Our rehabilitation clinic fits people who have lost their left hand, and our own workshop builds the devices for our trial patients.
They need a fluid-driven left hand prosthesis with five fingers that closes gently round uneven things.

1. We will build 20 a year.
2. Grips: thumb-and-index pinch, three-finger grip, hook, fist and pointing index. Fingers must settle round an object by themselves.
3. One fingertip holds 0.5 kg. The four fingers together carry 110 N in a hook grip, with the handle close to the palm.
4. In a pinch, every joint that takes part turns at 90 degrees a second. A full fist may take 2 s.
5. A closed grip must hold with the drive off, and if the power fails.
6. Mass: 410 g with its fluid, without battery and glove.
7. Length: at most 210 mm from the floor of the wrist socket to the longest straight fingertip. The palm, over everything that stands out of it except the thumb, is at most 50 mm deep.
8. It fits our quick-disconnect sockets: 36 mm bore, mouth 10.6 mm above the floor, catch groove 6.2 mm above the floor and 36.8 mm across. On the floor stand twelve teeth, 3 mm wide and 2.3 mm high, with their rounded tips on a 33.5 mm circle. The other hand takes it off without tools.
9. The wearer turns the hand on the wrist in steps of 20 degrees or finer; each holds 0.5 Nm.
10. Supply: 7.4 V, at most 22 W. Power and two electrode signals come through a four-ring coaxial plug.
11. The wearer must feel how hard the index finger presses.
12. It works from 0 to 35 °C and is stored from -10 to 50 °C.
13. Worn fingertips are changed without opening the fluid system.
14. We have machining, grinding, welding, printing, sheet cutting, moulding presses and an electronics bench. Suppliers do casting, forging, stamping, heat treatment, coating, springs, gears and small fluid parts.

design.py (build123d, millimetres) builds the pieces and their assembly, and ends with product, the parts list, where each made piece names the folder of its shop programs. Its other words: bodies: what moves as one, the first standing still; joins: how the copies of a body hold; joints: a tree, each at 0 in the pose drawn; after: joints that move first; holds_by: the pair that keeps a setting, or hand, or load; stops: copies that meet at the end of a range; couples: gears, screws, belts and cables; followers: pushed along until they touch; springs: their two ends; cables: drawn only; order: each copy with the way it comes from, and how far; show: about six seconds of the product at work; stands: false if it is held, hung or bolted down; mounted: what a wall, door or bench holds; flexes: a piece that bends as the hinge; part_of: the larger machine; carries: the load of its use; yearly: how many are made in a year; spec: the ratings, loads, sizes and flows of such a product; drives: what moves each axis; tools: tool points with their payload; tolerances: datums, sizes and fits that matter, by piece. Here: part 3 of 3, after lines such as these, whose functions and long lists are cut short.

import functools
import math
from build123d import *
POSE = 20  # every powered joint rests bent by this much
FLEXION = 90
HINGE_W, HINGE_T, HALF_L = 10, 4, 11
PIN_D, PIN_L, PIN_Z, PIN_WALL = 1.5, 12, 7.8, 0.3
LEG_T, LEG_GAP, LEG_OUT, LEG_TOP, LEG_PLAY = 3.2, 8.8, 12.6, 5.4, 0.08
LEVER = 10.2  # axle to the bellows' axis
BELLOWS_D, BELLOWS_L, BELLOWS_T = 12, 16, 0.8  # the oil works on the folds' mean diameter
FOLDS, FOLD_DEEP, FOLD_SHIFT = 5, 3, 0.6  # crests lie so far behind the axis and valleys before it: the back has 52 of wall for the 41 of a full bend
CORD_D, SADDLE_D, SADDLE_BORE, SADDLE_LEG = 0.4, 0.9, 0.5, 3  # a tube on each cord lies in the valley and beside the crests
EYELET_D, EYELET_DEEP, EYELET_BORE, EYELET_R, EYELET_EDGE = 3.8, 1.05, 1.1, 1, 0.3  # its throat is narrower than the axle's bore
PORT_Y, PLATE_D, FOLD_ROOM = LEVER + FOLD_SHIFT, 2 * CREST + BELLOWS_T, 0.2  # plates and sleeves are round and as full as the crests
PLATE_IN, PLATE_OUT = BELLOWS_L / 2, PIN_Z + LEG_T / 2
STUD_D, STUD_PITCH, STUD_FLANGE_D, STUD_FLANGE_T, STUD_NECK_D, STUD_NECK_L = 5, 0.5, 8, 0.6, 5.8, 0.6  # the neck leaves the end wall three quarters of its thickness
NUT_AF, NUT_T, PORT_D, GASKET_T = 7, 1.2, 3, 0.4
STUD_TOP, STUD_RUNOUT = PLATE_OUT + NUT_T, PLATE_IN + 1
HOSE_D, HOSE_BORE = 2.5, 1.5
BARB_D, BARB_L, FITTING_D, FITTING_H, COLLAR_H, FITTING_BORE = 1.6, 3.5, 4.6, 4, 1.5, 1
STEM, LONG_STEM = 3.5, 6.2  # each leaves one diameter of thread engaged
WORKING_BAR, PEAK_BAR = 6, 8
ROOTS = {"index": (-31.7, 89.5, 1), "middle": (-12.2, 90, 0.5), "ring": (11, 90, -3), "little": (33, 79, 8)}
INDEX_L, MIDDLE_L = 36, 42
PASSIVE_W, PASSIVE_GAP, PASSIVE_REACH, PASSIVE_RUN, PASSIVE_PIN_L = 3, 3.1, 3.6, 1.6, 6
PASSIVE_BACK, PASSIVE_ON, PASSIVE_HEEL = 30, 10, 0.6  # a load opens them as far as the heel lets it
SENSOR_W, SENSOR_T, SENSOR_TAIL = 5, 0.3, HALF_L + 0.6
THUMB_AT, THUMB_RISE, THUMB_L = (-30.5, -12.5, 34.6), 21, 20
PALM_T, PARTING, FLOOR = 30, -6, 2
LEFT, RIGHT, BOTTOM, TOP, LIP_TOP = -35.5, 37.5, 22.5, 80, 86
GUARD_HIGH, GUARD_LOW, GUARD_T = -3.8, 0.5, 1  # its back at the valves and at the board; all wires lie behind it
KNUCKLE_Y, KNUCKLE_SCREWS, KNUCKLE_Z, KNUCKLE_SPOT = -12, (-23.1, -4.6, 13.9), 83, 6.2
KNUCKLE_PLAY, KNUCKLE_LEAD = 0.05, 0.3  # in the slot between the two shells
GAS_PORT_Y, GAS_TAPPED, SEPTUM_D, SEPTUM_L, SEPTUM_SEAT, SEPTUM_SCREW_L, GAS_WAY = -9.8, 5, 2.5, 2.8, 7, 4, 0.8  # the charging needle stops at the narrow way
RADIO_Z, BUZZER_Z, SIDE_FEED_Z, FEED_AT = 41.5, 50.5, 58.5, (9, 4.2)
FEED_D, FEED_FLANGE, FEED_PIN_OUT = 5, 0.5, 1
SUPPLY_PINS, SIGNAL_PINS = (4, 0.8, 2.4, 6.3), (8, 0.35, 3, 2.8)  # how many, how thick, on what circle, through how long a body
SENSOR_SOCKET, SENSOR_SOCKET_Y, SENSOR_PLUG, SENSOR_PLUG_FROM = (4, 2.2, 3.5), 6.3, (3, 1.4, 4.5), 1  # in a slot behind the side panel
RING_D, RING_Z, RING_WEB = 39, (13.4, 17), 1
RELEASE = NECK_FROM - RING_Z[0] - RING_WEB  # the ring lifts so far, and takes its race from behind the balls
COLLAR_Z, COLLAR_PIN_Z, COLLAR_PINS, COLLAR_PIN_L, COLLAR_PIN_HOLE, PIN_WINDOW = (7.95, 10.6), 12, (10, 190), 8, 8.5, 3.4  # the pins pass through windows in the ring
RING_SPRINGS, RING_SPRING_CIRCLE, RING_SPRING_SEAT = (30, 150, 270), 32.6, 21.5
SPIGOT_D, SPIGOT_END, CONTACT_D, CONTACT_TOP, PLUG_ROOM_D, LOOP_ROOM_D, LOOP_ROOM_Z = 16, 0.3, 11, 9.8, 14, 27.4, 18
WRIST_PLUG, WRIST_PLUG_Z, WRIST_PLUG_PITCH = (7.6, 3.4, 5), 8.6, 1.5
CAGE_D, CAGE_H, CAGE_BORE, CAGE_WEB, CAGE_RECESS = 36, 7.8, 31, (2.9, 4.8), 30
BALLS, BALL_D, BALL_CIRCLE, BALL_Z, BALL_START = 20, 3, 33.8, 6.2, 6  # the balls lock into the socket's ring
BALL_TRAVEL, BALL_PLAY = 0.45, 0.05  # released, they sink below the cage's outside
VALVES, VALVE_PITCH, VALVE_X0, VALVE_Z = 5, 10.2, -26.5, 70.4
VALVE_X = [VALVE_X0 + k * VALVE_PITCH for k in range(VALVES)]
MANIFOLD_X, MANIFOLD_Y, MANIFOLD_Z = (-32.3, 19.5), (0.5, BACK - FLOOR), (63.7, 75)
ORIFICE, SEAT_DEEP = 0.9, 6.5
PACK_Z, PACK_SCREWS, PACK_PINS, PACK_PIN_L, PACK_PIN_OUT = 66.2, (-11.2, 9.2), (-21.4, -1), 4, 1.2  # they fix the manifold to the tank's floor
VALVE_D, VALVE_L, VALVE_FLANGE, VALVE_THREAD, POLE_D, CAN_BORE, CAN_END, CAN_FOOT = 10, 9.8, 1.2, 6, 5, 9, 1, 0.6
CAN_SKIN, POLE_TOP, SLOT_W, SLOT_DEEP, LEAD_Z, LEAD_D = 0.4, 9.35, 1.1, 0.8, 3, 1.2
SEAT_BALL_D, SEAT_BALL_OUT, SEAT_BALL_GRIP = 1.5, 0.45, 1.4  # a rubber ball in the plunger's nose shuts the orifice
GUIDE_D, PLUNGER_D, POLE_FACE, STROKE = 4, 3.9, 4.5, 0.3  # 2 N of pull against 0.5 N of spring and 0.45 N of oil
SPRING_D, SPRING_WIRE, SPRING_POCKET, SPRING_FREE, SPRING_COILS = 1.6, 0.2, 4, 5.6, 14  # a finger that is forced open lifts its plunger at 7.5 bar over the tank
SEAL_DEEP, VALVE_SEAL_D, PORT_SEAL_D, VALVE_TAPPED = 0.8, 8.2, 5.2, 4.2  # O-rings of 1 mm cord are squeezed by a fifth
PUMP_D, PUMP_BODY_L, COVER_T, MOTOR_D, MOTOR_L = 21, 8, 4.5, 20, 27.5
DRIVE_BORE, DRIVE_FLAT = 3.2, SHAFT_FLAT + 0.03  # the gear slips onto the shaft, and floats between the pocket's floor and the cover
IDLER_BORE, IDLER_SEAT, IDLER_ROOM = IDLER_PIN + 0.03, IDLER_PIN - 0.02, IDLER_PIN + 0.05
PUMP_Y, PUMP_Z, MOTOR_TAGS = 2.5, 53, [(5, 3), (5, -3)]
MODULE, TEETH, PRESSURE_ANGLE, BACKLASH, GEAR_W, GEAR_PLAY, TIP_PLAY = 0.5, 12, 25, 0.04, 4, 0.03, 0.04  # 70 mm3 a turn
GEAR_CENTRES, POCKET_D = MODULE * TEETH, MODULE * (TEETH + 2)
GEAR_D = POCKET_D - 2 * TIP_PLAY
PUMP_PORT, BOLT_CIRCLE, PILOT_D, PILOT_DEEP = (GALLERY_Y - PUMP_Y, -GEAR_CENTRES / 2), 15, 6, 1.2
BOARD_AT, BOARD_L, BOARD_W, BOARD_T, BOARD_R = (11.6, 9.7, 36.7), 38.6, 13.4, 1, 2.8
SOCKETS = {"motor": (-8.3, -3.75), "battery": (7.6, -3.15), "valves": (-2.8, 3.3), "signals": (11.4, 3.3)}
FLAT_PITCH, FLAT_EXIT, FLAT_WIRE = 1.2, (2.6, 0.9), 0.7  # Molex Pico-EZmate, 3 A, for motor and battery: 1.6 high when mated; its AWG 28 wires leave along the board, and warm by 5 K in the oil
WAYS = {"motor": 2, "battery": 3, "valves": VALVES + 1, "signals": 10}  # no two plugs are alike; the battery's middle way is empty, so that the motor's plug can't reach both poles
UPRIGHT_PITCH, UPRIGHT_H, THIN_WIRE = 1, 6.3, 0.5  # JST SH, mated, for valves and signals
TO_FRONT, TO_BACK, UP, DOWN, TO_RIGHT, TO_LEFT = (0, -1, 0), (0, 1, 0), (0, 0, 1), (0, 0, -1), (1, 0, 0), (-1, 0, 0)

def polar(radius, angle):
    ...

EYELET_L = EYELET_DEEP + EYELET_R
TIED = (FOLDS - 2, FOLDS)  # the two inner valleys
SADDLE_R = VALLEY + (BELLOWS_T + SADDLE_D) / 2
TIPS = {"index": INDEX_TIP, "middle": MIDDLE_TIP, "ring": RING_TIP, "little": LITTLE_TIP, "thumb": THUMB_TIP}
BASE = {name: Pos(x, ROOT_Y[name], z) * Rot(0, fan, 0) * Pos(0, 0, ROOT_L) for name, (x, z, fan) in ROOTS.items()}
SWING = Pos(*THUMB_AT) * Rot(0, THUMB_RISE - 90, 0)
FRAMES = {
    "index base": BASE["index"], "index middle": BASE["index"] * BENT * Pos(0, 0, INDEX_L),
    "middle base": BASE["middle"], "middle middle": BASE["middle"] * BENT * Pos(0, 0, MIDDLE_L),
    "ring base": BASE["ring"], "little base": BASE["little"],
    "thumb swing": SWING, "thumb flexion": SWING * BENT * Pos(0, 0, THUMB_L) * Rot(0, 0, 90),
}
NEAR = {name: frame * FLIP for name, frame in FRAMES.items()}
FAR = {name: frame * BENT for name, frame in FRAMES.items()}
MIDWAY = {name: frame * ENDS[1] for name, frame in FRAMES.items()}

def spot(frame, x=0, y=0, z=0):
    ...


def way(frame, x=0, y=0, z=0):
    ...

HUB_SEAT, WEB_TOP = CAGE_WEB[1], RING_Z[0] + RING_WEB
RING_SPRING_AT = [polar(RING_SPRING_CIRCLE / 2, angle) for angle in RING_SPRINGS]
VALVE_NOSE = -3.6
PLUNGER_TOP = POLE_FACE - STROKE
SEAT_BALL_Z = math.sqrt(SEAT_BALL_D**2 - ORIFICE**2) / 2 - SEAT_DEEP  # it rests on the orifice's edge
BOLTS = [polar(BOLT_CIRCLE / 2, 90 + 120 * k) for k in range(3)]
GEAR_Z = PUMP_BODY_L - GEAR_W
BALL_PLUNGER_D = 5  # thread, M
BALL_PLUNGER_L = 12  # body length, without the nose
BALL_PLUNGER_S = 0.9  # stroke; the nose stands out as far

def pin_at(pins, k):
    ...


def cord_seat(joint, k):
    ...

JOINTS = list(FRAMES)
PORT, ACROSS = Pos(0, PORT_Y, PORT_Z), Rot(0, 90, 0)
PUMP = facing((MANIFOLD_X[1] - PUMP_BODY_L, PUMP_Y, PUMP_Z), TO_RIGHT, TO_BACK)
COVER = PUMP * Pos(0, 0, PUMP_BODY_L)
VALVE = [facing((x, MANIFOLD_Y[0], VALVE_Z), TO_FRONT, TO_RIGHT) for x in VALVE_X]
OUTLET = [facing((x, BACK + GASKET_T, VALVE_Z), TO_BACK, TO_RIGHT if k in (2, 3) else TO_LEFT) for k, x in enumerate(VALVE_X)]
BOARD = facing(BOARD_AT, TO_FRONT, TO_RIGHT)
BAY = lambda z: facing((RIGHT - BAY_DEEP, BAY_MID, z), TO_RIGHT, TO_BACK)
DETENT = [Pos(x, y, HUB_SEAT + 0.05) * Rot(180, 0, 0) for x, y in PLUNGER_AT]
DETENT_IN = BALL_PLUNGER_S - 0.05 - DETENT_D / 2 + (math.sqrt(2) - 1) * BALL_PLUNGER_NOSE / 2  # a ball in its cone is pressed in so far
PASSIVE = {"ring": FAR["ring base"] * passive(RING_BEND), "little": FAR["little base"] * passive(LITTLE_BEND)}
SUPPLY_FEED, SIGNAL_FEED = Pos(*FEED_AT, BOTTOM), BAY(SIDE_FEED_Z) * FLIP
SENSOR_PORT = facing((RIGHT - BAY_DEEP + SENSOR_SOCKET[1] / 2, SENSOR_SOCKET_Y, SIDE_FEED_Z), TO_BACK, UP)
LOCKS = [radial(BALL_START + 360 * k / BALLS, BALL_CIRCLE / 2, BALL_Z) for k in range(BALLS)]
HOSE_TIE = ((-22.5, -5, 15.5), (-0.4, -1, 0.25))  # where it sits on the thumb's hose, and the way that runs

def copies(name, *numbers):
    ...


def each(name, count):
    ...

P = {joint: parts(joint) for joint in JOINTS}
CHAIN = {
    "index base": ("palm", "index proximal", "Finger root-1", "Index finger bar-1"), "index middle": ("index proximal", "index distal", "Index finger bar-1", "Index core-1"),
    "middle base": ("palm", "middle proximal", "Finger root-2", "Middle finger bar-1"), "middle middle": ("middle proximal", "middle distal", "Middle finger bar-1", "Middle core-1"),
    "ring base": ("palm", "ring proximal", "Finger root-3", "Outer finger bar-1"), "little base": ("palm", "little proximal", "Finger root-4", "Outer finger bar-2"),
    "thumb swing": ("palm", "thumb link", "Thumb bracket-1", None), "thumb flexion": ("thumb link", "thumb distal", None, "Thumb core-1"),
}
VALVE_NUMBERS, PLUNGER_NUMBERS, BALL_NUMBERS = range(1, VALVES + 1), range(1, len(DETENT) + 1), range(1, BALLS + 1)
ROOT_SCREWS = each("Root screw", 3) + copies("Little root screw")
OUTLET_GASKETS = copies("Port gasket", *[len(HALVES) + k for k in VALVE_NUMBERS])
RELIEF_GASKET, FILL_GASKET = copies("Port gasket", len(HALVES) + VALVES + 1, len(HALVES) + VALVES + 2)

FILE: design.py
bodies = {
    "wrist cage": ["Ball cage-1"], **{f"lock ball {k}": [f"Wrist ball-{k}"] for k in BALL_NUMBERS}, "release ring": ["Wrist ring-1"],
    "palm": [f"{name}-1" for name in ("Wrist flange", "Thrust shim", "Circlip", "Wrist contact", "Wrist plug", "Wrist collar", "Front lug screw", "Lug shim", "Back lug screw", "Palm back", "Palm front", "Diaphragm",
                                      "Safety valve", "Septum", "Septum screw", "Supply feedthrough", "Signal feedthrough", "Sensor socket", "Sensor plug", "Radio module", "Vibration motor", "Side panel", "Controller", "Guard", "Manifold", "Gallery plug",
                                      "Relief valve", "Pump motor", "Pump body", "Idler pin", "Pump cover", "Strainer", "Cover plug", "Knuckle bar", "Knuckle pad", "Little root screw", "Thumb bracket", "Hose tie")] + OUTLET_GASKETS + [RELIEF_GASKET, FILL_GASKET]
    + [copy for name, count in (("Detent body", 3), ("Ring spring", 3), ("Collar pin", 2), ("Shell screw", 6), ("Post screw", 2), ("Plug gasket", 2), ("Board screw", 2), ("Pack pin", 2), ("Pack screw", 2),
                                ("Valve body", 5), ("Valve can", 5), ("Valve coil", 5), ("Valve spring", 5), ("Valve seal", 5), ("Port seal", 6), ("Outlet elbow", 5), ("Tie bolt", 3), ("Pump screw", 2),
                                ("Knuckle screw", 3), ("Root screw", 3), ("Finger root", 4), ("Bracket screw", 2)) for copy in each(name, count)],
    **{f"detent ball {k}": [f"Detent ball-{k}"] for k in PLUNGER_NUMBERS}, "pump rotor": ["Motor shaft-1", "Drive gear-1"], "pump idler": ["Idler gear-1"],
    **{f"plunger {k}": [f"Valve plunger-{k}", f"Seat ball-{k}"] for k in VALVE_NUMBERS},
    "index proximal": ["Index finger bar-1", "Index hose-1"], "index distal": ["Index core-1", "Force sensor-1", "Index fingertip-1"],
    "middle proximal": ["Middle finger bar-1", "Middle hose-1"], "middle distal": ["Middle core-1", "Middle fingertip-1"],
    "ring proximal": ["Outer finger bar-1", "Passive pin-1", "Ring fingertip-1"], "ring distal": ["Ring core-1"],
    "little proximal": ["Outer finger bar-2", "Passive pin-2", "Little fingertip-1"], "little distal": ["Little core-1"],
    "thumb link": [], "thumb distal": ["Thumb core-1", "Thumb tip-1"],
}
joins = [
    ["Wrist contact-1", "Wrist flange-1", "glue"], ["Wrist plug-1", "Wrist contact-1", "press"], ["Sensor plug-1", "Sensor socket-1", "press"], ["Circlip-1", "Wrist flange-1", "snap"],
    *[[pin, held, "press"] for pin in each("Collar pin", 2) for held in ("Wrist collar-1", "Wrist flange-1")], *[[pin, "Manifold-1", "press"] for pin in each("Pack pin", 2)],
    *[[f"{name}-1", "Palm back-1", "glue"] for name in ("Supply feedthrough", "Signal feedthrough", "Sensor socket", "Radio module", "Vibration motor", "Side panel")],
    *[[f"Valve {name}-{k}", f"Valve body-{k}", "glue"] for k in VALVE_NUMBERS for name in ("can", "coil")],
    *[[f"Seat ball-{k}", f"Valve plunger-{k}", "press"] for k in VALVE_NUMBERS],
    ["Idler pin-1", "Pump body-1", "press"], ["Strainer-1", "Pump cover-1", "press"], ["Knuckle pad-1", "Knuckle bar-1", "glue"],
    ["Force sensor-1", "Index core-1", "glue"], ["Passive pin-1", "Outer finger bar-1", "press"], ["Passive pin-2", "Outer finger bar-2", "press"],
    ["Index fingertip-1", "Index core-1", "overmould"], ["Middle fingertip-1", "Middle core-1", "overmould"], ["Thumb tip-1", "Thumb core-1", "overmould"],
    ["Ring fingertip-1", "Outer finger bar-1", "overmould"], ["Ring fingertip-1", "Ring core-1", "overmould"],
    ["Little fingertip-1", "Outer finger bar-2", "overmould"], ["Little fingertip-1", "Little core-1", "overmould"],
    *[[hose, barb, "press"] for hose, numbers in (("Index hose-1", (1, 2)), ("Middle hose-1", (3, 4))) for barb in copies("Hose barb", *numbers)],
]
for joint, (on, moves, *bars) in CHAIN.items():
    p = P[joint]
    for body, members in ((on, p["near"] + p["near pin"] + [p["axle"], p["bellows"], p["sleeve"]] + p["eyelets"] + p["saddles"]), (moves, p["far"] + p["far pin"])):
        bodies[body] += [copy for copy in members if copy not in bodies[body]]
    joins += [[p["axle"], p["near"][0], "press"], [p["sleeve"], p["bellows"], "glue"], *[[eyelet, p["axle"], "press"] for eyelet in p["eyelets"]]]
    for side, bar in zip(("near", "far"), bars):
        half, end_plate, pin, *_ = p[side]
        joins += [[pin, held, "press"] for held in (half, end_plate, bar) if held] + [[pin, held, "press"] for pin in p[f"{side} pin"] for held in (half, bar)]


def put(names, side, travel=25, **more):
    return {"put": [names] if isinstance(names, str) else list(names), "from": list(side), "travel": travel, **more}


def first(name):
    return {"put": [name]}


def group(name, steps):
    return {"group": name, "steps": steps}


def module(joint):
    """A joint is built aside, while its fittings can still be reached all round."""
    p, ends = P[joint], []
    for side, frame in (("near", NEAR[joint]), ("far", FAR[joint])):
        ends += [put(copy, way(frame, z=1), 5) for copy in p[side][4:]]
    tongue = "@thumb flexion joint" if joint == "thumb swing" else p["far"][0]
    return [
        group(f"{joint} bellows", [{"put": [p["near"][3], p["far"][3]]}, {"put": [p["bellows"]], "in_place": "opened"}]),  # its end walls are buttoned over the studs' flanges
        group(f"{joint} far half", [first(tongue), put(p["far"][1], way(FAR[joint], y=1), 14)]),
        group(f"{joint} joint", [first(p["near"][0]), put(p["near"][1], way(NEAR[joint], y=1), 14), put(f"@{joint} bellows", way(FRAMES[joint], z=1), 8), put(f"@{joint} far half", way(FAR[joint], z=1), 30),
                                 put(p["axle"], way(FRAMES[joint], x=1), 14), *ends, *[put(copy, way(FRAMES[joint], x=side), 3) for copy, side in zip(p["eyelets"], (1, -1))],
                                 {"put": p["saddles"], "in_place": "tied"}, {"put": [p["sleeve"]], "in_place": "opened"}]),  # the sleeve is stretched over the nuts
    ]


def pinned(what, joint, side):
    """A bar slides into a hinge half's socket, or the half onto the bar; two pins go through both, one of them through the end plate too."""
    frame = (FRAMES if side == "near" else FAR)[joint]
    return [put(what, way(frame, z=1), 14), put([P[joint][side][2], *P[joint][f"{side} pin"]], way(frame, x=1), 14)]


def moulded(tip, joint):
    return put(tip, way(FAR[joint], z=1), 60)  # it isn't pushed on, but moulded round its core


def long_finger(name, root):
    base, middle, title = f"{name} base", f"{name} middle", name.capitalize()
    sensor = [put("Force sensor-1", way(FAR[middle], y=-1), 10)] if name == "index" else []
    return [
        group(f"{name} tip", [first(f"{title} core-1"), *sensor, moulded(f"{title} fingertip-1", middle)]), *module(base), *module(middle),
        group(f"{name} finger", [first(root), *pinned(f"@{base} joint", base, "near"), *pinned(f"{title} finger bar-1", base, "far"), put(f"{title} hose-1", way(FAR[base], z=1), 6),
                                 *pinned(f"@{middle} joint", middle, "near"), *pinned(f"@{name} tip", middle, "far")]),
    ]


def outer_finger(name, k):
    base, title = f"{name} base", name.capitalize()
    return [
        group(f"{name} tip", [first(f"Outer finger bar-{k}"), put(f"{title} core-1", way(PASSIVE[name], z=1), 10), put(f"Passive pin-{k}", way(PASSIVE[name], x=1), 10), moulded(f"{title} fingertip-1", base)]), *module(base),
        group(f"{name} finger", [first(f"Finger root-{k + 2}"), *pinned(f"@{base} joint", base, "near"), *pinned(f"@{name} tip", base, "far")]),
    ]

# Screws, nuts, plugs and ball plungers are set with anaerobic thread lock, which also seals the gallery's and the cover's plug. The wrist is greased, and grease holds O-rings and plungers in place on their way in.
# Wires are soldered to both ends of a feedthrough's pins and sleeved before it is glued in; their plug housings go on afterwards. The wrist plug hangs on the palm's wires, and is pushed home as the wrist comes up to the palm.
# The force sensor's lead is soldered to its tail, comes and goes with the index tip, and is plugged in from outside.
order = [
    *long_finger("index", "Finger root-1"), *long_finger("middle", "Finger root-2"), *outer_finger("ring", 1), *outer_finger("little", 2),
    group("thumb tip", [first("Thumb core-1"), moulded("Thumb tip-1", "thumb flexion")]), *module("thumb flexion"), *module("thumb swing"),
    group("thumb", [first("Thumb bracket-1"), *pinned("@thumb swing joint", "thumb swing", "near"), put(P["thumb swing"]["far"][2], way(FAR["thumb swing"], x=1), 14),
                    put(P["thumb flexion"]["near"][2], way(NEAR["thumb flexion"], x=1), 14), *pinned("@thumb tip", "thumb flexion", "far")]),
    group("knuckles", [first("Knuckle bar-1"), *[step for name, fixing in zip(ROOTS, ROOT_SCREWS) for step in (put(f"@{name} finger", way(BASE[name], z=1), 30), put(fixing, TO_FRONT, 10))], put("Knuckle pad-1", TO_BACK, 25)]),
    group("pump", [first("Pump body-1"), put("Idler pin-1", TO_RIGHT, 12), put(["Pump motor-1", "Motor shaft-1"], TO_LEFT, 12), put("Drive gear-1", TO_RIGHT, 8), put("Idler gear-1", TO_RIGHT, 8), put("Pump cover-1", TO_RIGHT, 8),
                   put("Cover plug-1", UP, 6), put("Strainer-1", TO_RIGHT, 5), put(each("Tie bolt", 3), TO_RIGHT, 20)]),
    *[step for k in VALVE_NUMBERS for step in (
        group(f"plunger {k}", [first(f"Valve plunger-{k}"), put(f"Seat ball-{k}", TO_BACK, 3)]), group(f"coil {k}", [first(f"Valve can-{k}"), put(f"Valve coil-{k}", TO_BACK, 12)]),
        group(f"valve {k}", [first(f"Valve body-{k}"), put(f"Valve seal-{k}", TO_BACK, 8), put(f"Valve spring-{k}", TO_BACK, 12), put(f"@plunger {k}", TO_BACK, 12)]))],
    group("power pack", [first("Manifold-1"), put("Gallery plug-1", TO_LEFT, 5), put(RELIEF_GASKET, DOWN, 2), put("Relief valve-1", DOWN, 5), put(each("Pack pin", 2), TO_BACK, 5),
                         *[put(f"@{name} {k}", TO_FRONT, 12) for name in ("valve", "coil") for k in VALVE_NUMBERS], put(each("Port seal", 5), TO_BACK, 5), put("Port seal-6", TO_RIGHT, 5),
                         put("@pump", TO_RIGHT, 45), put(each("Pump screw", 2), TO_RIGHT, 12)]),
    group("cage", [first("Ball cage-1"), put(each("Wrist ball", BALLS), UP, 8)]),
    group("wrist", [first("Wrist flange-1"), put(each("Ring spring", 3), DOWN, 22), put("Wrist ring-1", DOWN, 18), put("Wrist collar-1", DOWN, 14),
                    *[put(f"Collar pin-{k}", (*polar(1, angle), 0), 10) for k, angle in enumerate(COLLAR_PINS, 1)], put("@cage", DOWN, 10), put("Thrust shim-1", DOWN, 5), put("Circlip-1", DOWN, 5),
                    *[put([f"Detent body-{k}", f"Detent ball-{k}"], UP, 20) for k in PLUNGER_NUMBERS], put("Wrist contact-1", UP, 24), put("Wrist plug-1", UP, 15)]),
    first("Palm back-1"), put("Supply feedthrough-1", DOWN, 12), put("Signal feedthrough-1", TO_RIGHT, 10), put(["Radio module-1", "Vibration motor-1", "Sensor socket-1"], TO_RIGHT, 8), put("Side panel-1", TO_RIGHT, 5),
    put("Controller-1", TO_FRONT), put("@power pack", TO_FRONT, 30), put(each("Plug gasket", 2), TO_BACK, 3), put(each("Pack screw", 2), TO_BACK, 8),
    put(OUTLET_GASKETS, TO_BACK, 3), put(each("Outlet elbow", VALVES), TO_BACK, 8), put("Guard-1", TO_FRONT), put(each("Board screw", 2), TO_FRONT),
    group("lid", [first("Palm front-1"), put("Septum-1", DOWN, 9), put("Septum screw-1", DOWN, 6), put("Diaphragm-1", TO_BACK, 10)]),
    put("@lid", TO_FRONT, 12), put(each("Shell screw", 6), TO_BACK, 28), put(each("Post screw", 2), TO_BACK, 20),
    put("@knuckles", UP, 25), put(each("Knuckle screw", 3), TO_FRONT, 15), put("Sensor plug-1", TO_BACK, 10), put(FILL_GASKET, DOWN, 5), put("Safety valve-1", DOWN, 8),
    put("@thumb", way(SWING, x=-1), 25), put(each("Bracket screw", 2), TO_FRONT, 12), put("@wrist", DOWN, 12), put("Front lug screw-1", TO_FRONT, 14), put("Lug shim-1", TO_RIGHT, 10), put("Back lug screw-1", TO_BACK, 12),
    {"put": ["Hose tie-1"], "in_place": "tied"},
]


def thread(male, d, pitch, start, end):
    return {"male": male, "d": d, "pitch": pitch, "from": list(start), "to": list(end)}


def made(folder, material, finish, **more):
    return {"folder": folder, "material": material, "finish": finish, **more}


def bought(name, material, finish, grams, **more):
    return {"bought": name, "material": material, "finish": finish, "grams": grams, **more}


def fitting_entry(name, stem, grams):
    return bought(f"miniature hose {name} M3, for 1.5 mm bore hose, 10 bar", "brass", "black paint", grams, threads=[thread(True, PORT_D, 0.5, (0, 0, 0), (0, 0, -stem))])


ALLOY, SOFT_ALLOY, MAGNETIC, SATIN, GOLD = "aluminium 7075-T6", "aluminium 6061-T6", "stainless steel 430", "satin anodised aluminium", "brass"
FROSTED, STAINLESS = "frosted clear", {"material": "stainless steel", "finish": "stainless steel"}
MOTOR = "coreless DC motor 20 x 27.5, 7.4 V, 19 W peak, 11000 rpm, with suppressor capacitors, flat on the shaft, open for running in oil"
PLUNGER = "ball plunger M5 x 12, slot, steel, heavy spring, 15 to 22 N"
TORQUE = math.pi * BELLOWS_D**2 / 4 * LEVER / 10000  # N m for each bar


def grip(fingers, thumb=0, swing=0):
    return dict.fromkeys(JOINTS[:6], fingers) | {"thumb flexion": thumb, "thumb swing": swing}


def oil(pump, *opened):
    return {"pump": pump} | {f"valve {k}": STROKE * (k in opened) for k in VALVE_NUMBERS}


def cable(d, *through, finish="black rubber"):
    return {"d": d, "finish": finish, "through": [[body, list(at), list(heading)] for body, at, heading in through]}


def mouth(frame, leaving, side=TO_BACK, body="palm"):
    """Where a hose meets the barb of an elbow or tee."""
    reach, sign = FITTING_D / 2 + BARB_L, 1 if leaving else -1
    return body, spot(frame, side[0] * reach, side[1] * reach, FITTING_H / 2), way(frame, sign * side[0], sign * side[1])


def via(at, heading):
    return "palm", at, heading


def fixed_to(body, frame, at, heading):
    return body, spot(frame, *at), way(frame, *heading)


FEEDS = {name: NEAR[name] * PORT for name in JOINTS}
# Oil: tank, strainer, pump, gallery with its relief valve, then valve 1 index, 2 middle, 3 thumb swing, 4 thumb flexion, 5 ring and little finger. The safety valve lets the tank out at 7 bar.
# Gas: 0.5 g of R236fa, let in by a needle through the septum once the oil is in. Part of it stays liquid, so it holds 2.3 bar absolute at 20 C however large its room, 1.1 at 0 C and 4.4 at 40 C.
# The hand works from -5 to 40 C, where the relief valve keeps the pump's pressure in the hoses under 10 bar, but a finger that is forced open at 40 C can bring them to 10.8; U1 reads its own temperature, lowers the pump's current as the tank's pressure rises, and stops the pump above 45 C.
# Of the diaphragm's sweep the bellows take 14.5 ml from straight to a fist, the oil's growth from -10 to 50 C 2.2 and the liquid gas 0.4; the rest is reserve.
# The tank is filled at 20 C with the fingers straight, and 2.2 ml are drawn off again. The 45 g of thin oil (10 mm2/s) and the gas are not drawn
# 7.4 V, 3 A peak, from the socket's battery through wrist contact, supply feedthrough and fuse F1; the two electrode signals come the same way to U1.
# Pump motor on the bridge U2, started softly and held to 2.6 A by U3's reading, of which the oil's drag takes about 0.6 A; the valves open before it starts. Their coils, on Q1 to Q5, pull in one after another with 0.4 A and are held by pulses at 0.3 W.
# The vibration motor is on Q6; 3.3 V, 50 mA from U4 for U1, the radio and the force sensor.
# Radio, vibration motor and the force sensor's socket are reached through the signal feedthrough, whose spare pin programs U1. The wearer's switch is in the socket.
hoses = [
    cable(HOSE_D, mouth(OUTLET[0], True), via((-29, 15.6, 86), (-0.3, -0.5, 0.8)), mouth(FEEDS["index base"], False)),
    cable(HOSE_D, mouth(OUTLET[1], True), via((-14.5, 15.6, 86.5), (0.3, -0.5, 0.8)), mouth(FEEDS["middle base"], False)),
    cable(HOSE_D, mouth(OUTLET[2], True), via((-13, 17, 44), (-0.4, 0, -0.9)), via((-18, 13, 32), (-0.1, -0.8, -0.6)), mouth(FEEDS["thumb swing"], False)),
    cable(HOSE_D, mouth(OUTLET[3], True), via((-3, 17, 42), (-0.5, 0, -0.85)), via((-16, 17, 24), (-0.6, -0.35, -0.7)), via(*HOSE_TIE),
          ("thumb link", spot(FEEDS["thumb flexion"], z=COLLAR_H + BARB_L), way(FEEDS["thumb flexion"], z=-1))),
    cable(HOSE_D, mouth(OUTLET[4], True), via((8.5, 17, 93), (-0.7, 0, 0.7)), via((-0.8, 14, 96.2), (-0.6, -0.75, -0.3)), via((-2, 5.6, 91.4), (0.55, -0.8, -0.2)), mouth(FEEDS["ring base"], False, TO_RIGHT)),
    cable(HOSE_D, mouth(FEEDS["ring base"], True, TO_LEFT), via((24.5, 9, 95), (0.35, 0.9, 0.2)), via((29, 20, 89), (0.35, 0.2, -0.9)), mouth(FEEDS["little base"], False)),
]


def flat_plug(name, side, heading):
    """Where a wire leaves an outer way of the motor's or the battery's plug, toward the nearer end of the board."""
    u, v = SOCKETS[name]
    return via(spot(BOARD, u + math.copysign(FLAT_EXIT[0], u), v - side * (WAYS[name] - 1) * FLAT_PITCH / 2, BOARD_T + FLAT_EXIT[1]), heading)


def upright_plug(name, pin, heading):
    """A wire comes along the guard's back, and turns into its way of the valves' or the signals' plug."""
    (u, v), ways, bend = SOCKETS[name], WAYS[name], 3 * THIN_WIRE
    x, y, z = spot(BOARD, u + (pin - (ways + 1) / 2) * UPRIGHT_PITCH, v - 1, BOARD_T + UPRIGHT_H)
    return via((x - bend * heading[0], y - bend, z - bend * heading[2]), heading), via((x, y, z), TO_BACK)


def pin_end(frame, pins, k, inside, heading):
    return via(spot(frame, *pin_at(pins, k), pins[-1] + FEED_PIN_OUT if inside else -FEED_FLANGE - FEED_PIN_OUT), heading)


def from_wrist(d, place, pin, finish):
    """A wire from the wrist plug, round a loop with 40 mm of slack, to its pin of the supply feedthrough."""
    r, along, level = 4.2, (place - 2.5) * WRIST_PLUG_PITCH, LOOP_ROOM_Z + 0.9
    lane = r + 0.74 * along
    corners = ((-r, 4.8, 1, 0), (-r, 4.8, 0, 1), (-r, 4.8, -1, 0), (-r, -5.5, -1, 0), (-r, -5.5, 0, -1), (3, -5.5, 0, -1), (3, -5.5, 1, 0))
    loop = [via((cx + lane * ux, cy + lane * uy, level), (-uy, ux, 0)) for cx, cy, ux, uy in corners]
    x, y, _ = spot(SUPPLY_FEED, *pin_at(SUPPLY_PINS, pin))
    return cable(d, via((along, 0, WRIST_PLUG_Z + WRIST_PLUG[2]), UP), *loop, via((x, y - 3.8, level - 0.2), TO_BACK), pin_end(SUPPLY_FEED, SUPPLY_PINS, pin, False, (0, 0.5, 0.87)), finish=finish)


def from_supply(d, pin, onward, finish):
    return cable(d, pin_end(SUPPLY_FEED, SUPPLY_PINS, pin, True, (0.4, 0, 0.9)), *onward, finish=finish)


def from_coil(k, side, finish):
    """A coil's lead runs between valves and motor to the motor's rear, and round it in a flat bundle to the board.
    A way of the plug takes one wire, so the other four plus leads end in a soldered and sleeved splice on the middle coil's."""
    x, y, lane = VALVE_X[k], GUARD_HIGH + 0.5 + 0.55 * k, 0.28 * side
    start, bundle = via(spot(VALVE[k], lane, -CAN_BORE / 2 + 0.1, LEAD_Z), DOWN), GUARD_LOW + 0.75 + 1.1 * k + lane
    along = [via((at, y, 63.4 - lane), TO_LEFT) for at in (x - 2.5, -14.5)] if k > 1 else [via((-22, y + 0.5, 63 + lane), TO_RIGHT)] * (k == 0)
    meet = via((-6, bundle - 1.1 * (k - 2) * (side > 0), 41.6 - 0.7 * (side > 0)), (1, 0, -0.1))
    onward = upright_plug("valves", 4 if side > 0 else k + 1 + (k > 2), (0.87, 0, -0.5)) if side < 0 or k == 2 else []
    return cable(THIN_WIRE, start, *along, via((-17.3, y + 2 + lane, 60.8), (0, 0.6, -0.8)), *[via((-17.2, bundle, z), DOWN) for z in (54, 44.5)], via((-15.2, bundle, 42.5), TO_RIGHT), meet, *onward, finish=finish)


def cord(joint, k):
    """A spliced loop through the hollow axle, its two eyelets and a saddle, so that the oil can't bow the bellows away from the hinge."""
    hinge, seat, side = MIDWAY[joint], cord_seat(joint, k), math.copysign(1, k - FOLDS + 1)
    throat, face = HINGE_W / 2 + EYELET_DEEP, HINGE_W / 2 + EYELET_L + CORD_D / 2
    half = lambda s: [(hinge, (s * throat, 0.25, 0.22 * side), (1, 0, 0)), (hinge, (s * face, 1.5, 0.45 * side), (0, s, 0.2 * s * side)), (seat, (s * SADDLE_R, -SADDLE_LEG, 0), (0, s, 0))]
    arch = [(seat, (*polar(SADDLE_R, angle), 0), (*polar(1, angle + 90), 0)) for angle in range(0, 181, 45)]
    splice = (hinge, (0, 0.25, 0.22 * side), (1, 0, 0))
    return cable(CORD_D, *[fixed_to(CHAIN[joint][0], *point) for point in (splice, *half(1), *arch, *half(-1)[::-1], splice)], finish="black polyethylene cord")


def to_signal_feed(pin):
    """Ways 1 to 8 of the signals' plug go to the eight pins: vibration motor twice, force, programming, and the radio's four."""
    _, y, z = spot(SIGNAL_FEED, *pin_at(SIGNAL_PINS, pin))
    x = 27.9 - (z - SIDE_FEED_Z) / 2
    turn, end = upright_plug("signals", pin + 1, (-0.8, 0, -0.6))
    return cable(THIN_WIRE, pin_end(SIGNAL_FEED, SIGNAL_PINS, pin, True, TO_LEFT), via((x, y, z - 2.5), DOWN), via((x, y / 2 + 1, 46), DOWN), via((x - 1.5, 1.4 + y / 4, 41.9 - pin / 8), (-0.8, 0, -0.5)) if pin < 6 else via((x, 1.4, 43), DOWN), turn, end, finish="grey plastic")


def in_bay(pin, heading, onward, finish):
    return cable(THIN_WIRE, pin_end(SIGNAL_FEED, SIGNAL_PINS, pin, False, heading), *onward, finish=finish)


def beside(joint, on_body, to_body):
    """The sensor's lead passes a joint level with its axle, where bending doesn't stretch it."""
    return fixed_to(on_body, FRAMES[joint], (8.2, 0.8, -3), (0, -0.3, 1)), fixed_to(to_body, FAR[joint], (8.2, 0.8, 3), (0, 0.3, 1))


POLES = ((1, "red plastic"), (-1, "black plastic"))
BATTERY_Z = BOARD_AT[2] + SOCKETS["battery"][1]
wires = [
    *[from_wrist(1.1, 3.5 + side / 2, 3 if side > 0 else 2, colour) for side, colour in POLES],
    *[from_wrist(THIN_WIRE, 1.5 + side / 2, 0 if side > 0 else 1, "yellow plastic") for side, _ in POLES],
    *[from_supply(FLAT_WIRE, 3 if side > 0 else 2, [via((at, 3.2, BATTERY_Z - FLAT_PITCH * side), TO_RIGHT) for at in (13.5, 21.8)] + [via((24.1, 5.5, BATTERY_Z - FLAT_PITCH * side), TO_BACK), flat_plug("battery", side, TO_LEFT)], colour) for side, colour in POLES],
    *[from_supply(THIN_WIRE, 0 if side > 0 else 1, [via((13, 3.5, 35.8 - 0.3 * side), (1, -0.2, 0.2)), via((22, 1, 36.6 - 0.3 * side), TO_RIGHT), *upright_plug("signals", 9.5 + side / 2, (0.7, 0, 0.7))], "yellow plastic") for side, _ in POLES],
    *[cable(FLAT_WIRE, via(spot(PUMP, *tag, -MOTOR_L - 1.5), TO_LEFT), via((-20, 7.9 + 0.4 * side, PUMP_Z + tag[1] - 2.6), DOWN), via((-16, 7.9 + 0.4 * side, 43.2), (1, 0, -0.35)), via((-7, 5.6 + 0.4 * side, 39.6), (1, -0.2, -0.3)),
            via((-1.4, 6 + 0.4 * side, 35.6 - 0.6 * side), (0.1, 0.5, -1)), flat_plug("motor", side, TO_RIGHT), finish=colour) for tag, (side, colour) in zip(MOTOR_TAGS, POLES)],
    *[from_coil(k, side, colour) for k in range(VALVES) for side, colour in POLES],
    *[to_signal_feed(pin) for pin in range(SIGNAL_PINS[0])],
    *[in_bay(pin, (0.5, 0, -0.87), [via(spot(BAY(BUZZER_Z), 0.6 * side - 1.5, 3.2, 1.4), DOWN)], colour) for pin, (side, colour) in zip((1, 0), POLES)],
    *[in_bay(pin, (0.4, 0, -0.9), [via(spot(BAY(BUZZER_Z), 3.85 - 0.7 * pin, z, 2.6), DOWN) for z in (3, -3)] + [via(spot(BAY(RADIO_Z), 3.85 - 0.7 * pin, 3, 1.9), (-0.4, 0, -1))], "grey plastic") for pin in range(4, 8)],
    *[in_bay(pin, (0.4, 0.9, 0), [via(spot(SENSOR_PORT, -0.5 * side, 0.6), TO_BACK)], colour) for pin, (side, colour) in zip((6, 2), POLES)],
    cable(0.7, via(spot(SENSOR_PORT, z=SENSOR_PLUG_FROM + SENSOR_PLUG[2]), TO_BACK), via((33.5, 15.4, 59.5), (-0.8, 0.4, 0.4)), via((28, 16.2, 64), (-0.6, 0, 0.8)), via((20, 14, 81.2), (-0.6, -0.6, 0.3)), via((-16, 3, 82), (-1, -0.1, 0.2)),
          via((-22, 2, 93), UP), *beside("index base", "palm", "index proximal"),
          *[fixed_to("index proximal", FAR["index base"], at, heading) for at, heading in (((6.9, 2, HALF_L), (-0.5, 0.1, 1)), ((2.5, 2.5, INDEX_L / 2), UP), ((6.9, 2, INDEX_L - HALF_L), (0.5, -0.1, 1)))],
          *beside("index middle", "index proximal", "index distal"),
          fixed_to("index distal", FAR["index middle"], (6.8, -2.4, 10.8), (-0.5, -0.3, 0.8)), fixed_to("index distal", FAR["index middle"], (1.5, -2.6, SENSOR_TAIL + 1.4), TO_LEFT)),
]
cords = [cord(joint, k) for joint in JOINTS for k in TIED]

product = {
    "name": "Hydraulic prosthetic robot hand",
    "yearly": 20,
    "pieces": {
        "Palm front": made("palm_front", ALLOY, SATIN), "Palm back": made("palm_back", SOFT_ALLOY, SATIN), "Knuckle bar": made("knuckle_bar", ALLOY, SATIN),
        "Side panel": made("side_panel", "acrylic", "#8c1438 plastic"), "Diaphragm": made("diaphragm", "rubber NBR", "black rubber"), "Knuckle pad": made("knuckle_pad", "silicone", "#9a98a6 plastic"),
        "Hinge fork": made("hinge_fork", ALLOY, SATIN), "Hinge tongue": made("hinge_tongue", ALLOY, SATIN), "End plate": made("end_plate", ALLOY, "black anodise"),
        "Bellows": made("bellows", "rubber NBR", "#a8a3a3 plastic"), "Return sleeve": made("return_sleeve", "rubber NR", "black rubber"), "Grey return sleeve": made("return_sleeve", "rubber NR", "#6d6874 plastic"),
        "Thumb root cover": made("thumb_cover", "rubber NR", "black rubber"), "Guard": made("guard", "PA12", "white plastic"), "Cord eyelet": made("cord_eyelet", "stainless steel 303", "stainless steel"),
        "Port stud": made("port_stud", ALLOY, "black anodise", threads=[thread(True, STUD_D, STUD_PITCH, (0, 0, STUD_TOP), (0, 0, STUD_RUNOUT))]),
        "Finger root": made("finger_root", ALLOY, SATIN), "Index finger bar": made("index_bar", ALLOY, SATIN), "Middle finger bar": made("middle_bar", ALLOY, SATIN), "Outer finger bar": made("outer_bar", ALLOY, SATIN),
        **{f"{name.capitalize()} core": made(f"{name}_core", ALLOY, SATIN) for name in TIPS},
        **{f"{name.capitalize()} {'tip' if name == 'thumb' else 'fingertip'}": made(f"{name}_tip", "silicone", FROSTED) for name in TIPS},
        "Thumb bracket": made("thumb_bracket", ALLOY, SATIN), "Thumb link": made("thumb_link", ALLOY, SATIN),
        "Wrist flange": made("wrist_flange", ALLOY, GOLD), "Wrist collar": made("wrist_collar", SOFT_ALLOY, GOLD), "Ring spring": made("ring_spring", "stainless steel 304", "stainless steel"),
        "Wrist ring": made("wrist_ring", "stainless steel 420", "stainless steel"), "Ball cage": made("ball_cage", "stainless steel 420", "matt stainless steel"),
        "Manifold": made("manifold", ALLOY, "aluminium", threads=[thread(False, VALVE_THREAD, 0.5, (x, MANIFOLD_Y[0] + SEAL_DEEP, VALVE_Z), (x, MANIFOLD_Y[0] + VALVE_TAPPED, VALVE_Z)) for x in VALVE_X]),
        "Valve body": made("valve_body", MAGNETIC, "stainless steel", threads=[thread(True, VALVE_THREAD, 0.5, (0, 0, VALVE_NOSE), (0, 0, -SEAL_DEEP))]),
        "Valve can": made("valve_can", MAGNETIC, "stainless steel"), "Valve plunger": made("valve_plunger", MAGNETIC, "stainless steel"), "Valve spring": made("valve_spring", "stainless steel 304", "stainless steel"),
        "Pump body": made("pump_body", ALLOY, "aluminium"), "Pump cover": made("pump_cover", ALLOY, "aluminium"),
        "Drive gear": made("drive_gear", "alloy steel 42CrMo4", "steel"), "Idler gear": made("idler_gear", "alloy steel 42CrMo4", "steel"),
        "Controller": made("controller", "FR4", "green"),
        "Pump motor": bought(MOTOR, "steel", "blackened steel", 38, threads=[thread(False, 2, 0.4, (x, y, 0), (x, y, -4.5)) for x, y in BOLTS]), "Motor shaft": bought(MOTOR, "steel", "steel", 2.1),
        "Valve coil": bought("solenoid coil, self-bonded copper wire, 18 ohm, 7.4 V to pull in, 0.3 W to hold", "copper", "copper", 1.6),
        "Port gasket": bought("sealing washer 3 x 5 x 0.4, oil-proof", "PA6", "black plastic", 0.006), "Plug gasket": bought("sealing washer 2 x 3.8 x 0.4, oil-proof", "PA6", "black plastic", 0.004),
        "Hose tie": bought("miniature cable tie, 3 wide", "PA6", "black plastic", 0.06),
        "Strainer": bought("press-in strainer 3.4 x 1.5, 100 micron mesh in a ribbed rim", "brass", "brass", 0.04),
        "Relief valve": bought("miniature relief valve M3, opens at 6.5 bar", "brass", "brass", 0.8, threads=[thread(True, PORT_D, 0.5, (0, 0, 0), (0, 0, -STEM))]),
        "Safety valve": bought("miniature relief valve M3 with a socket head and a soft seat, opens at 7 bar", "stainless steel", "stainless steel", 0.5, threads=[thread(True, PORT_D, 0.5, (0, 0, 0), (0, 0, -STEM))]),
        "Cord saddle": bought("polyamide tube 0.9 x 0.5, 23 long", "PA12", "black plastic", 0.01, flexible=True),
        "Sensor socket": bought("keyed socket, 2 ways, 1 mm pitch, with solder tails", "PA6", "black plastic", 0.04), "Sensor plug": bought("keyed crimp plug, 2 ways, 1 mm pitch", "PA6", "black plastic", 0.03),
        "Port nut": bought("thin panel nut M5 x 0.5, hexagon 7, 1.2 thick", "brass", "black paint", 0.23, threads=[thread(False, STUD_D, STUD_PITCH, (0, 0, 0), (0, 0, NUT_T))]),
        "Seat ball": bought("rubber valve ball 1.5, ground, 90 Shore A", "rubber FKM", "black rubber", 0.003),
        "Septum": bought("septum plug 2.6 x 3, butyl", "rubber", "black rubber", 0.02),
        "Septum screw": bought("vented set screw M3 x 4, bore 1.2", "stainless steel", "stainless steel", 0.17, threads=[thread(True, 3, 0.5, (0, 0, 0), (0, 0, -SEPTUM_SCREW_L))]),
        "Thrust shim": bought("shim ring DIN 988 16 x 22 x 0.3, hardened stainless", "stainless spring steel", "stainless steel", 0.42),
        "Lug shim": bought("shim ring DIN 988 3 x 6 x 0.5, stainless", "stainless steel", "stainless steel", 0.08),
        "Wrist plug": bought("keyed crimp plug, 4 ways, 1.5 mm pitch, 3 A", "PA6", "white plastic", 0.2),
        "Axle": bought("coiled spring pin ISO 8750 2 x 12, hardened stainless", "stainless spring steel", "stainless steel", 0.17, flexible=True),
        "Hose elbow": fitting_entry("swivel elbow", STEM, 0.7), "Hose tee": fitting_entry("swivel tee", STEM, 0.8), "Hose barb": fitting_entry("barb", STEM, 0.4),
        "Outlet elbow": fitting_entry("swivel elbow, long stem,", LONG_STEM, 0.8),
        "Bleed screw": bought("hexagon blanking plug M3, 10 bar", "brass", "black paint", 0.4, threads=[thread(True, PORT_D, 0.5, (0, 0, 0), (0, 0, -STEM))]),
        "Index hose": bought("polyurethane hose 2.5 x 1.5, 10 bar, 11 long", "TPU", "black rubber", 0.05, tube=HOSE_D), "Middle hose": bought("polyurethane hose 2.5 x 1.5, 10 bar, 17 long", "TPU", "black rubber", 0.07, tube=HOSE_D),
        "Force sensor": bought("force sensing resistor film 5 mm wide, 0.2 to 20 N", "PET", "#d8d2c0 plastic", 0.05, flexible=True),
        "Vibration motor": bought("coin vibration motor 7 x 2, 3 V 60 mA, with suppressor", "steel", "steel", 0.5), "Radio module": bought("Bluetooth serial module 7 x 8 with chip antenna, 3.3 V", "FR4", "#1c3f8f plastic", 0.3),
        "Supply feedthrough": bought("hermetic glass-to-metal feedthrough 5 x 6.8, 4 solid pins 0.8, 5 A", "steel", "nickel", 0.7), "Signal feedthrough": bought("hermetic glass-to-metal feedthrough 5 x 3.3, 8 solid pins 0.35, 1 A", "steel", "nickel", 0.35),
        "Wrist contact": bought("coaxial socket for quick-disconnect prosthetic wrists, 4 rings, 8.2 V 4 A, with a keyed 4-way header", "PBT", "black plastic", 2),
        "Detent body": bought(PLUNGER, "mild steel", "blackened steel", 1.4, threads=[thread(True, BALL_PLUNGER_D, 0.8, (0, 0, -BALL_PLUNGER_L), (0, 0, 0))]),
        "Detent ball": bought(PLUNGER, "hardened steel", "hardened steel", 0.11),
        "Idler pin": bought("dowel pin ISO 8734 3 m6 x 10, hardened to 60 HRC and ground", "hardened steel", "hardened steel", 0.55),
        "Circlip": bought("shaft circlip DIN 471 16 x 1, groove 15.2 x 1.1", "spring steel", "blackened spring steel", 0.756),
        **{name: bought(f"slotted spring pin ISO 8752 1.5 x {length}, hardened stainless", "stainless spring steel", "stainless steel", round(0.0085 * length, 2), flexible=True)
           for name, length in (("Leg pin", PIN_L), ("Bar pin", HINGE_W), ("Passive pin", PASSIVE_PIN_L), ("Collar pin", COLLAR_PIN_L), ("Pack pin", PACK_PIN_L))},
        **{name: {"bought": size, **STAINLESS} for name, size in {
            "Wrist ball": "BALL 3",
            "Front lug screw": "ISO4762 M3x10", "Back lug screw": "ISO4762 M3x10", "Knuckle screw": "ISO4762 M3x12", "Root screw": "ISO4762 M3x6", "Little root screw": "ISO4762 M3x8", "Post screw": "ISO4762 M2x10", "Pack screw": "ISO4762 M2x6",
            "Shell screw": "ISO4762 M2x16", "Tie bolt": "ISO4762 M2x16", "Pump screw": "ISO4762 M2x8", "Board screw": "ISO4762 M2x6", "Bracket screw": "ISO10642 M2x8",
            "Cover plug": "ISO4026 M3x3", "Gallery plug": "ISO4026 M3x3"}.items()},
        "Valve seal": {"bought": "ORING 6x1", "material": "rubber NBR"}, "Port seal": {"bought": "ORING 3x1", "material": "rubber NBR"},
    },
    "bodies": bodies,
    "joins": joins,
    "joints": [
        {"name": "wrist", "type": "hinge", "on": "wrist cage", "moves": "palm", "at": [0, 0, BALL_Z], "axis": [0, 0, 1], "holds_by": ["Detent ball-1", "Ball cage-1"]},
        {"name": "release", "type": "slide", "on": "palm", "moves": "release ring", "at": [0, 0, RING_Z[0]], "axis": UP, "range": [0, round(RELEASE, 2)]},
        # The socket's lip presses the released balls in as the hand goes on or comes off
        *[{"name": f"lock {k}", "type": "slide", "on": "wrist cage", "moves": f"lock ball {k}", "at": at, "axis": inward, "range": [0, BALL_TRAVEL], "after": {"release": round(RELEASE, 2)}, "holds_by": "load"}
          for k, (at, inward) in enumerate(LOCKS, 1)],
        *[{"name": f"detent {k}", "type": "slide", "on": "palm", "moves": f"detent ball {k}", "at": spot(place), "axis": UP, "range": [0, round(BALL_PLUNGER_S - DETENT_IN, 2)]} for k, place in enumerate(DETENT, 1)],
        *[{"name": joint, "type": "hinge", "on": on, "moves": moves, "at": spot(FRAMES[joint]), "axis": way(FRAMES[joint], x=1), "range": [-POSE, FLEXION - POSE], "flexes": P[joint]["bellows"]}
          for joint, (on, moves, *_) in CHAIN.items()],
        *[{"name": f"{name} passive", "type": "hinge", "on": f"{name} proximal", "moves": f"{name} distal", "at": spot(frame), "axis": way(frame, x=1), "range": [-PASSIVE_BACK, PASSIVE_ON], "flexes": f"{name.capitalize()} fingertip-1"}
          for name, frame in PASSIVE.items()],
        {"name": "pump", "type": "hinge", "on": "palm", "moves": "pump rotor", "at": spot(PUMP), "axis": TO_RIGHT},
        {"name": "pump idler", "type": "hinge", "on": "palm", "moves": "pump idler", "at": spot(PUMP, 0, -GEAR_CENTRES, GEAR_Z + 2), "axis": TO_RIGHT},
        *[{"name": f"valve {k}", "type": "slide", "on": "palm", "moves": f"plunger {k}", "at": spot(frame), "axis": TO_FRONT, "range": [0, STROKE]} for k, frame in enumerate(VALVE, 1)],
    ],
    "couples": [{"follows": "pump idler", "drive": "pump", "ratio": -1, "between": ["Idler gear-1", "Drive gear-1"]}],
    "followers": [{"joint": f"detent {k}", "between": [f"Detent ball-{k}", "Ball cage-1"], "toward": -1} for k in PLUNGER_NUMBERS],
    "stops": [
        *[{"joint": f"{name} passive", "at": -PASSIVE_BACK, "between": [f"{name.capitalize()} core-1", f"Outer finger bar-{k}"]} for k, name in enumerate(PASSIVE, 1)],
        *[{"joint": joint, "at": -POSE, "between": [P[joint]["far"][0], P[joint]["near"][0]]} for joint in JOINTS],
        *[{"joint": f"valve {k}", "at": at, "between": pair} for k in VALVE_NUMBERS for at, pair in ((0, [f"Seat ball-{k}", "Manifold-1"]), (STROKE, [f"Valve plunger-{k}", f"Valve body-{k}"]))],
        *[{"joint": "release", "at": at, "between": ["Wrist ring-1", other]} for at, other in ((0, "Wrist collar-1"), (round(RELEASE, 2), "Wrist flange-1"))],
    ],
    "springs": [{"copy": f"Valve spring-{k}", "from": ["palm", spot(frame, z=POLE_FACE)], "to": [f"plunger {k}", spot(frame, z=PLUNGER_TOP - SPRING_POCKET)]} for k, frame in enumerate(VALVE, 1)]
    + [{"copy": f"Ring spring-{k}", "from": ["palm", [x, y, RING_SPRING_SEAT]], "to": ["release ring", [x, y, WEB_TOP]]} for k, (x, y) in enumerate(RING_SPRING_AT, 1)]
    + [{"copy": P[joint]["sleeve"], "from": [on, spot(NEAR[joint], 0, PORT_Y, PLATE_OUT)], "to": [moves, spot(FAR[joint], 0, PORT_Y, PLATE_OUT)]} for joint, (on, moves, *_) in CHAIN.items()],
    "drives": [{"joint": joint, "by": [P[joint]["bellows"], P[joint]["far"][1]], "rated": round(TORQUE * WORKING_BAR, 2), "peak": round(TORQUE * PEAK_BAR, 2), "speed": 90} for joint in JOINTS],
    "tools": [{"on": "Middle fingertip-1", "at": spot(FAR["middle middle"], 0, -12, 28), "payload_kg": 0.5}],  # what a fingertip holds
    "carries": [{"on": ["Index finger bar-1", "Middle finger bar-1", *each("Outer finger bar", 2)], "newtons": 110, "way": way(FAR["middle base"], y=1)}],

    "tolerances": {
        # Both slip into the socket's 36 mm bore with at least 0.04 of play
        **{name: {"general": "ISO 2768-mK", "datums": [seat], "features": [{"at": [CAGE_D / 2, 0, z], "size": [-0.08, -0.04]}]}
           for name, seat, z in (("Ball cage", [14, 0, HUB_SEAT], 3.5), ("Wrist collar", [CAGE_D / 2 + 0.7, 0, COLLAR_Z[1]], 9))},
        "Pump body": {"general": "ISO 2768-fH", "datums": [[8, 3, PUMP_BODY_L], [0, 0, 2.5]],
                      "features": [{"at": [2.5, 1, GEAR_Z], "place": 0.015}, {"at": [0, 0, 2.5], "size": "H7"}, {"at": [0, -GEAR_CENTRES, 2], "size": "H7", "position": 0.02},
                                   *[{"at": [0, y, GEAR_Z + 2], "size": "H7", "position": 0.02} for y in (POCKET_D / 2, -GEAR_CENTRES - POCKET_D / 2)]]},
        # The gears' tips run 0.03 to 0.055 clear of their pockets
        **{name: {"general": "ISO 2768-fH", "datums": [[2, 0, 0]], "features": [{"at": [2, 0, GEAR_W - 2 * GEAR_PLAY], "place": 0.01}, {"at": [-hole / 2, 0, 2], "size": "H7"}, {"at": [GEAR_D / 2, 0, 2], "size": [-0.015, 0.015]}]}
           for name, hole in (("Drive gear", DRIVE_BORE), ("Idler gear", IDLER_BORE))},
        # These three keep the valve's working gap under 0.4, with its ball pressed into the orifice
        "Valve body": {"general": "ISO 2768-fH", "datums": [[4, 0, 0], [GUIDE_D / 2, 0, 0]], "features": [{"at": [1, 0, POLE_FACE], "place": 0.02}]},
        "Valve plunger": {"general": "ISO 2768-fH", "datums": [[1.5, 0, PLUNGER_TOP], [PLUNGER_D / 2, 0, 0]], "features": [{"at": [0.3, 0, SEAT_BALL_Z + SEAT_BALL_D / 2], "place": 0.02}]},
        "Manifold": {"general": "ISO 2768-fH", "datums": [[VALVE_X0, MANIFOLD_Y[0], VALVE_Z - 5.5]], "features": [{"at": [x + 1.5, MANIFOLD_Y[0] + SEAT_DEEP, VALVE_Z], "place": 0.02} for x in VALVE_X]},
        "Knuckle bar": {"general": "ISO 2768-fH", "datums": [[0, KNUCKLE_Y, LIP_TOP + 2]], "features": [{"at": [0, PARTING - KNUCKLE_PLAY, LIP_TOP + 2], "place": 0.02}]},
        "Palm front": {"general": "ISO 2768-mK", "datums": [[0, PARTING, BOTTOM + 1]], "features": [{"at": [-10, KNUCKLE_Y, KNUCKLE_Z], "place": 0.02}]},
        "Thumb link": {"general": "ISO 2768-fH", "datums": [[0, LEG_GAP / 2, THUMB_L - PIN_Z + 1], [0, 4, THUMB_L]],
                       "features": [{"at": [1.5, -LEG_GAP / 2, THUMB_L - PIN_Z], "place": 0.03}, {"at": [0, 4, THUMB_L], "size": "H7"}]},
    },
    "cables": hoses + wires + cords,
    "order": order,
    "show": [
        {"move": grip(-POSE, -POSE, -POSE) | oil(-360, 1, 2, 3, 4, 5), "seconds": 0.6},
        {"move": grip(-POSE, -POSE, 55) | oil(-180, 3), "seconds": 0.9},
        {"move": grip(50, 25, 55) | dict.fromkeys(JOINTS[:4], 41) | oil(900, 1, 2, 4, 5), "seconds": 1.2},
        {"move": grip(-POSE, -POSE, 0) | oil(-360, 1, 2, 3, 4, 5), "seconds": 1.2},
        {"move": grip(60, 10, 0) | dict.fromkeys(JOINTS[:2], -POSE) | oil(540, 2, 4, 5) | {"wrist": 30}, "seconds": 1.1},
        {"move": grip(0) | dict.fromkeys(JOINTS[:2], -POSE) | oil(-90, 2, 4, 5) | {"wrist": 0}, "seconds": 0.8},
        {"move": grip(0) | oil(0, 1), "seconds": 0.4},
    ],
    "spec": {
        "grams": 410, "volts": 7.4, "watts": 22,
        "celsius": [-10, 50],  # as it may be kept
        "flows": [{"of": "oil", "bar": WORKING_BAR, "in": spot(COVER, PUMP_PORT[0], PUMP_PORT[1], 1), "out": spot(outlet, 0, FITTING_D / 2 + BARB_L - 0.5, FITTING_H / 2),
                   "open": {f"valve {k}": STROKE}, "shut": {f"valve {k}": 0}, "bore": 0.6} for k, outlet in enumerate(OUTLET[:1], 1)],
    },
    "stands": False, "mounted": ["Ball cage-1"], "part_of": "prosthetic arm",
}
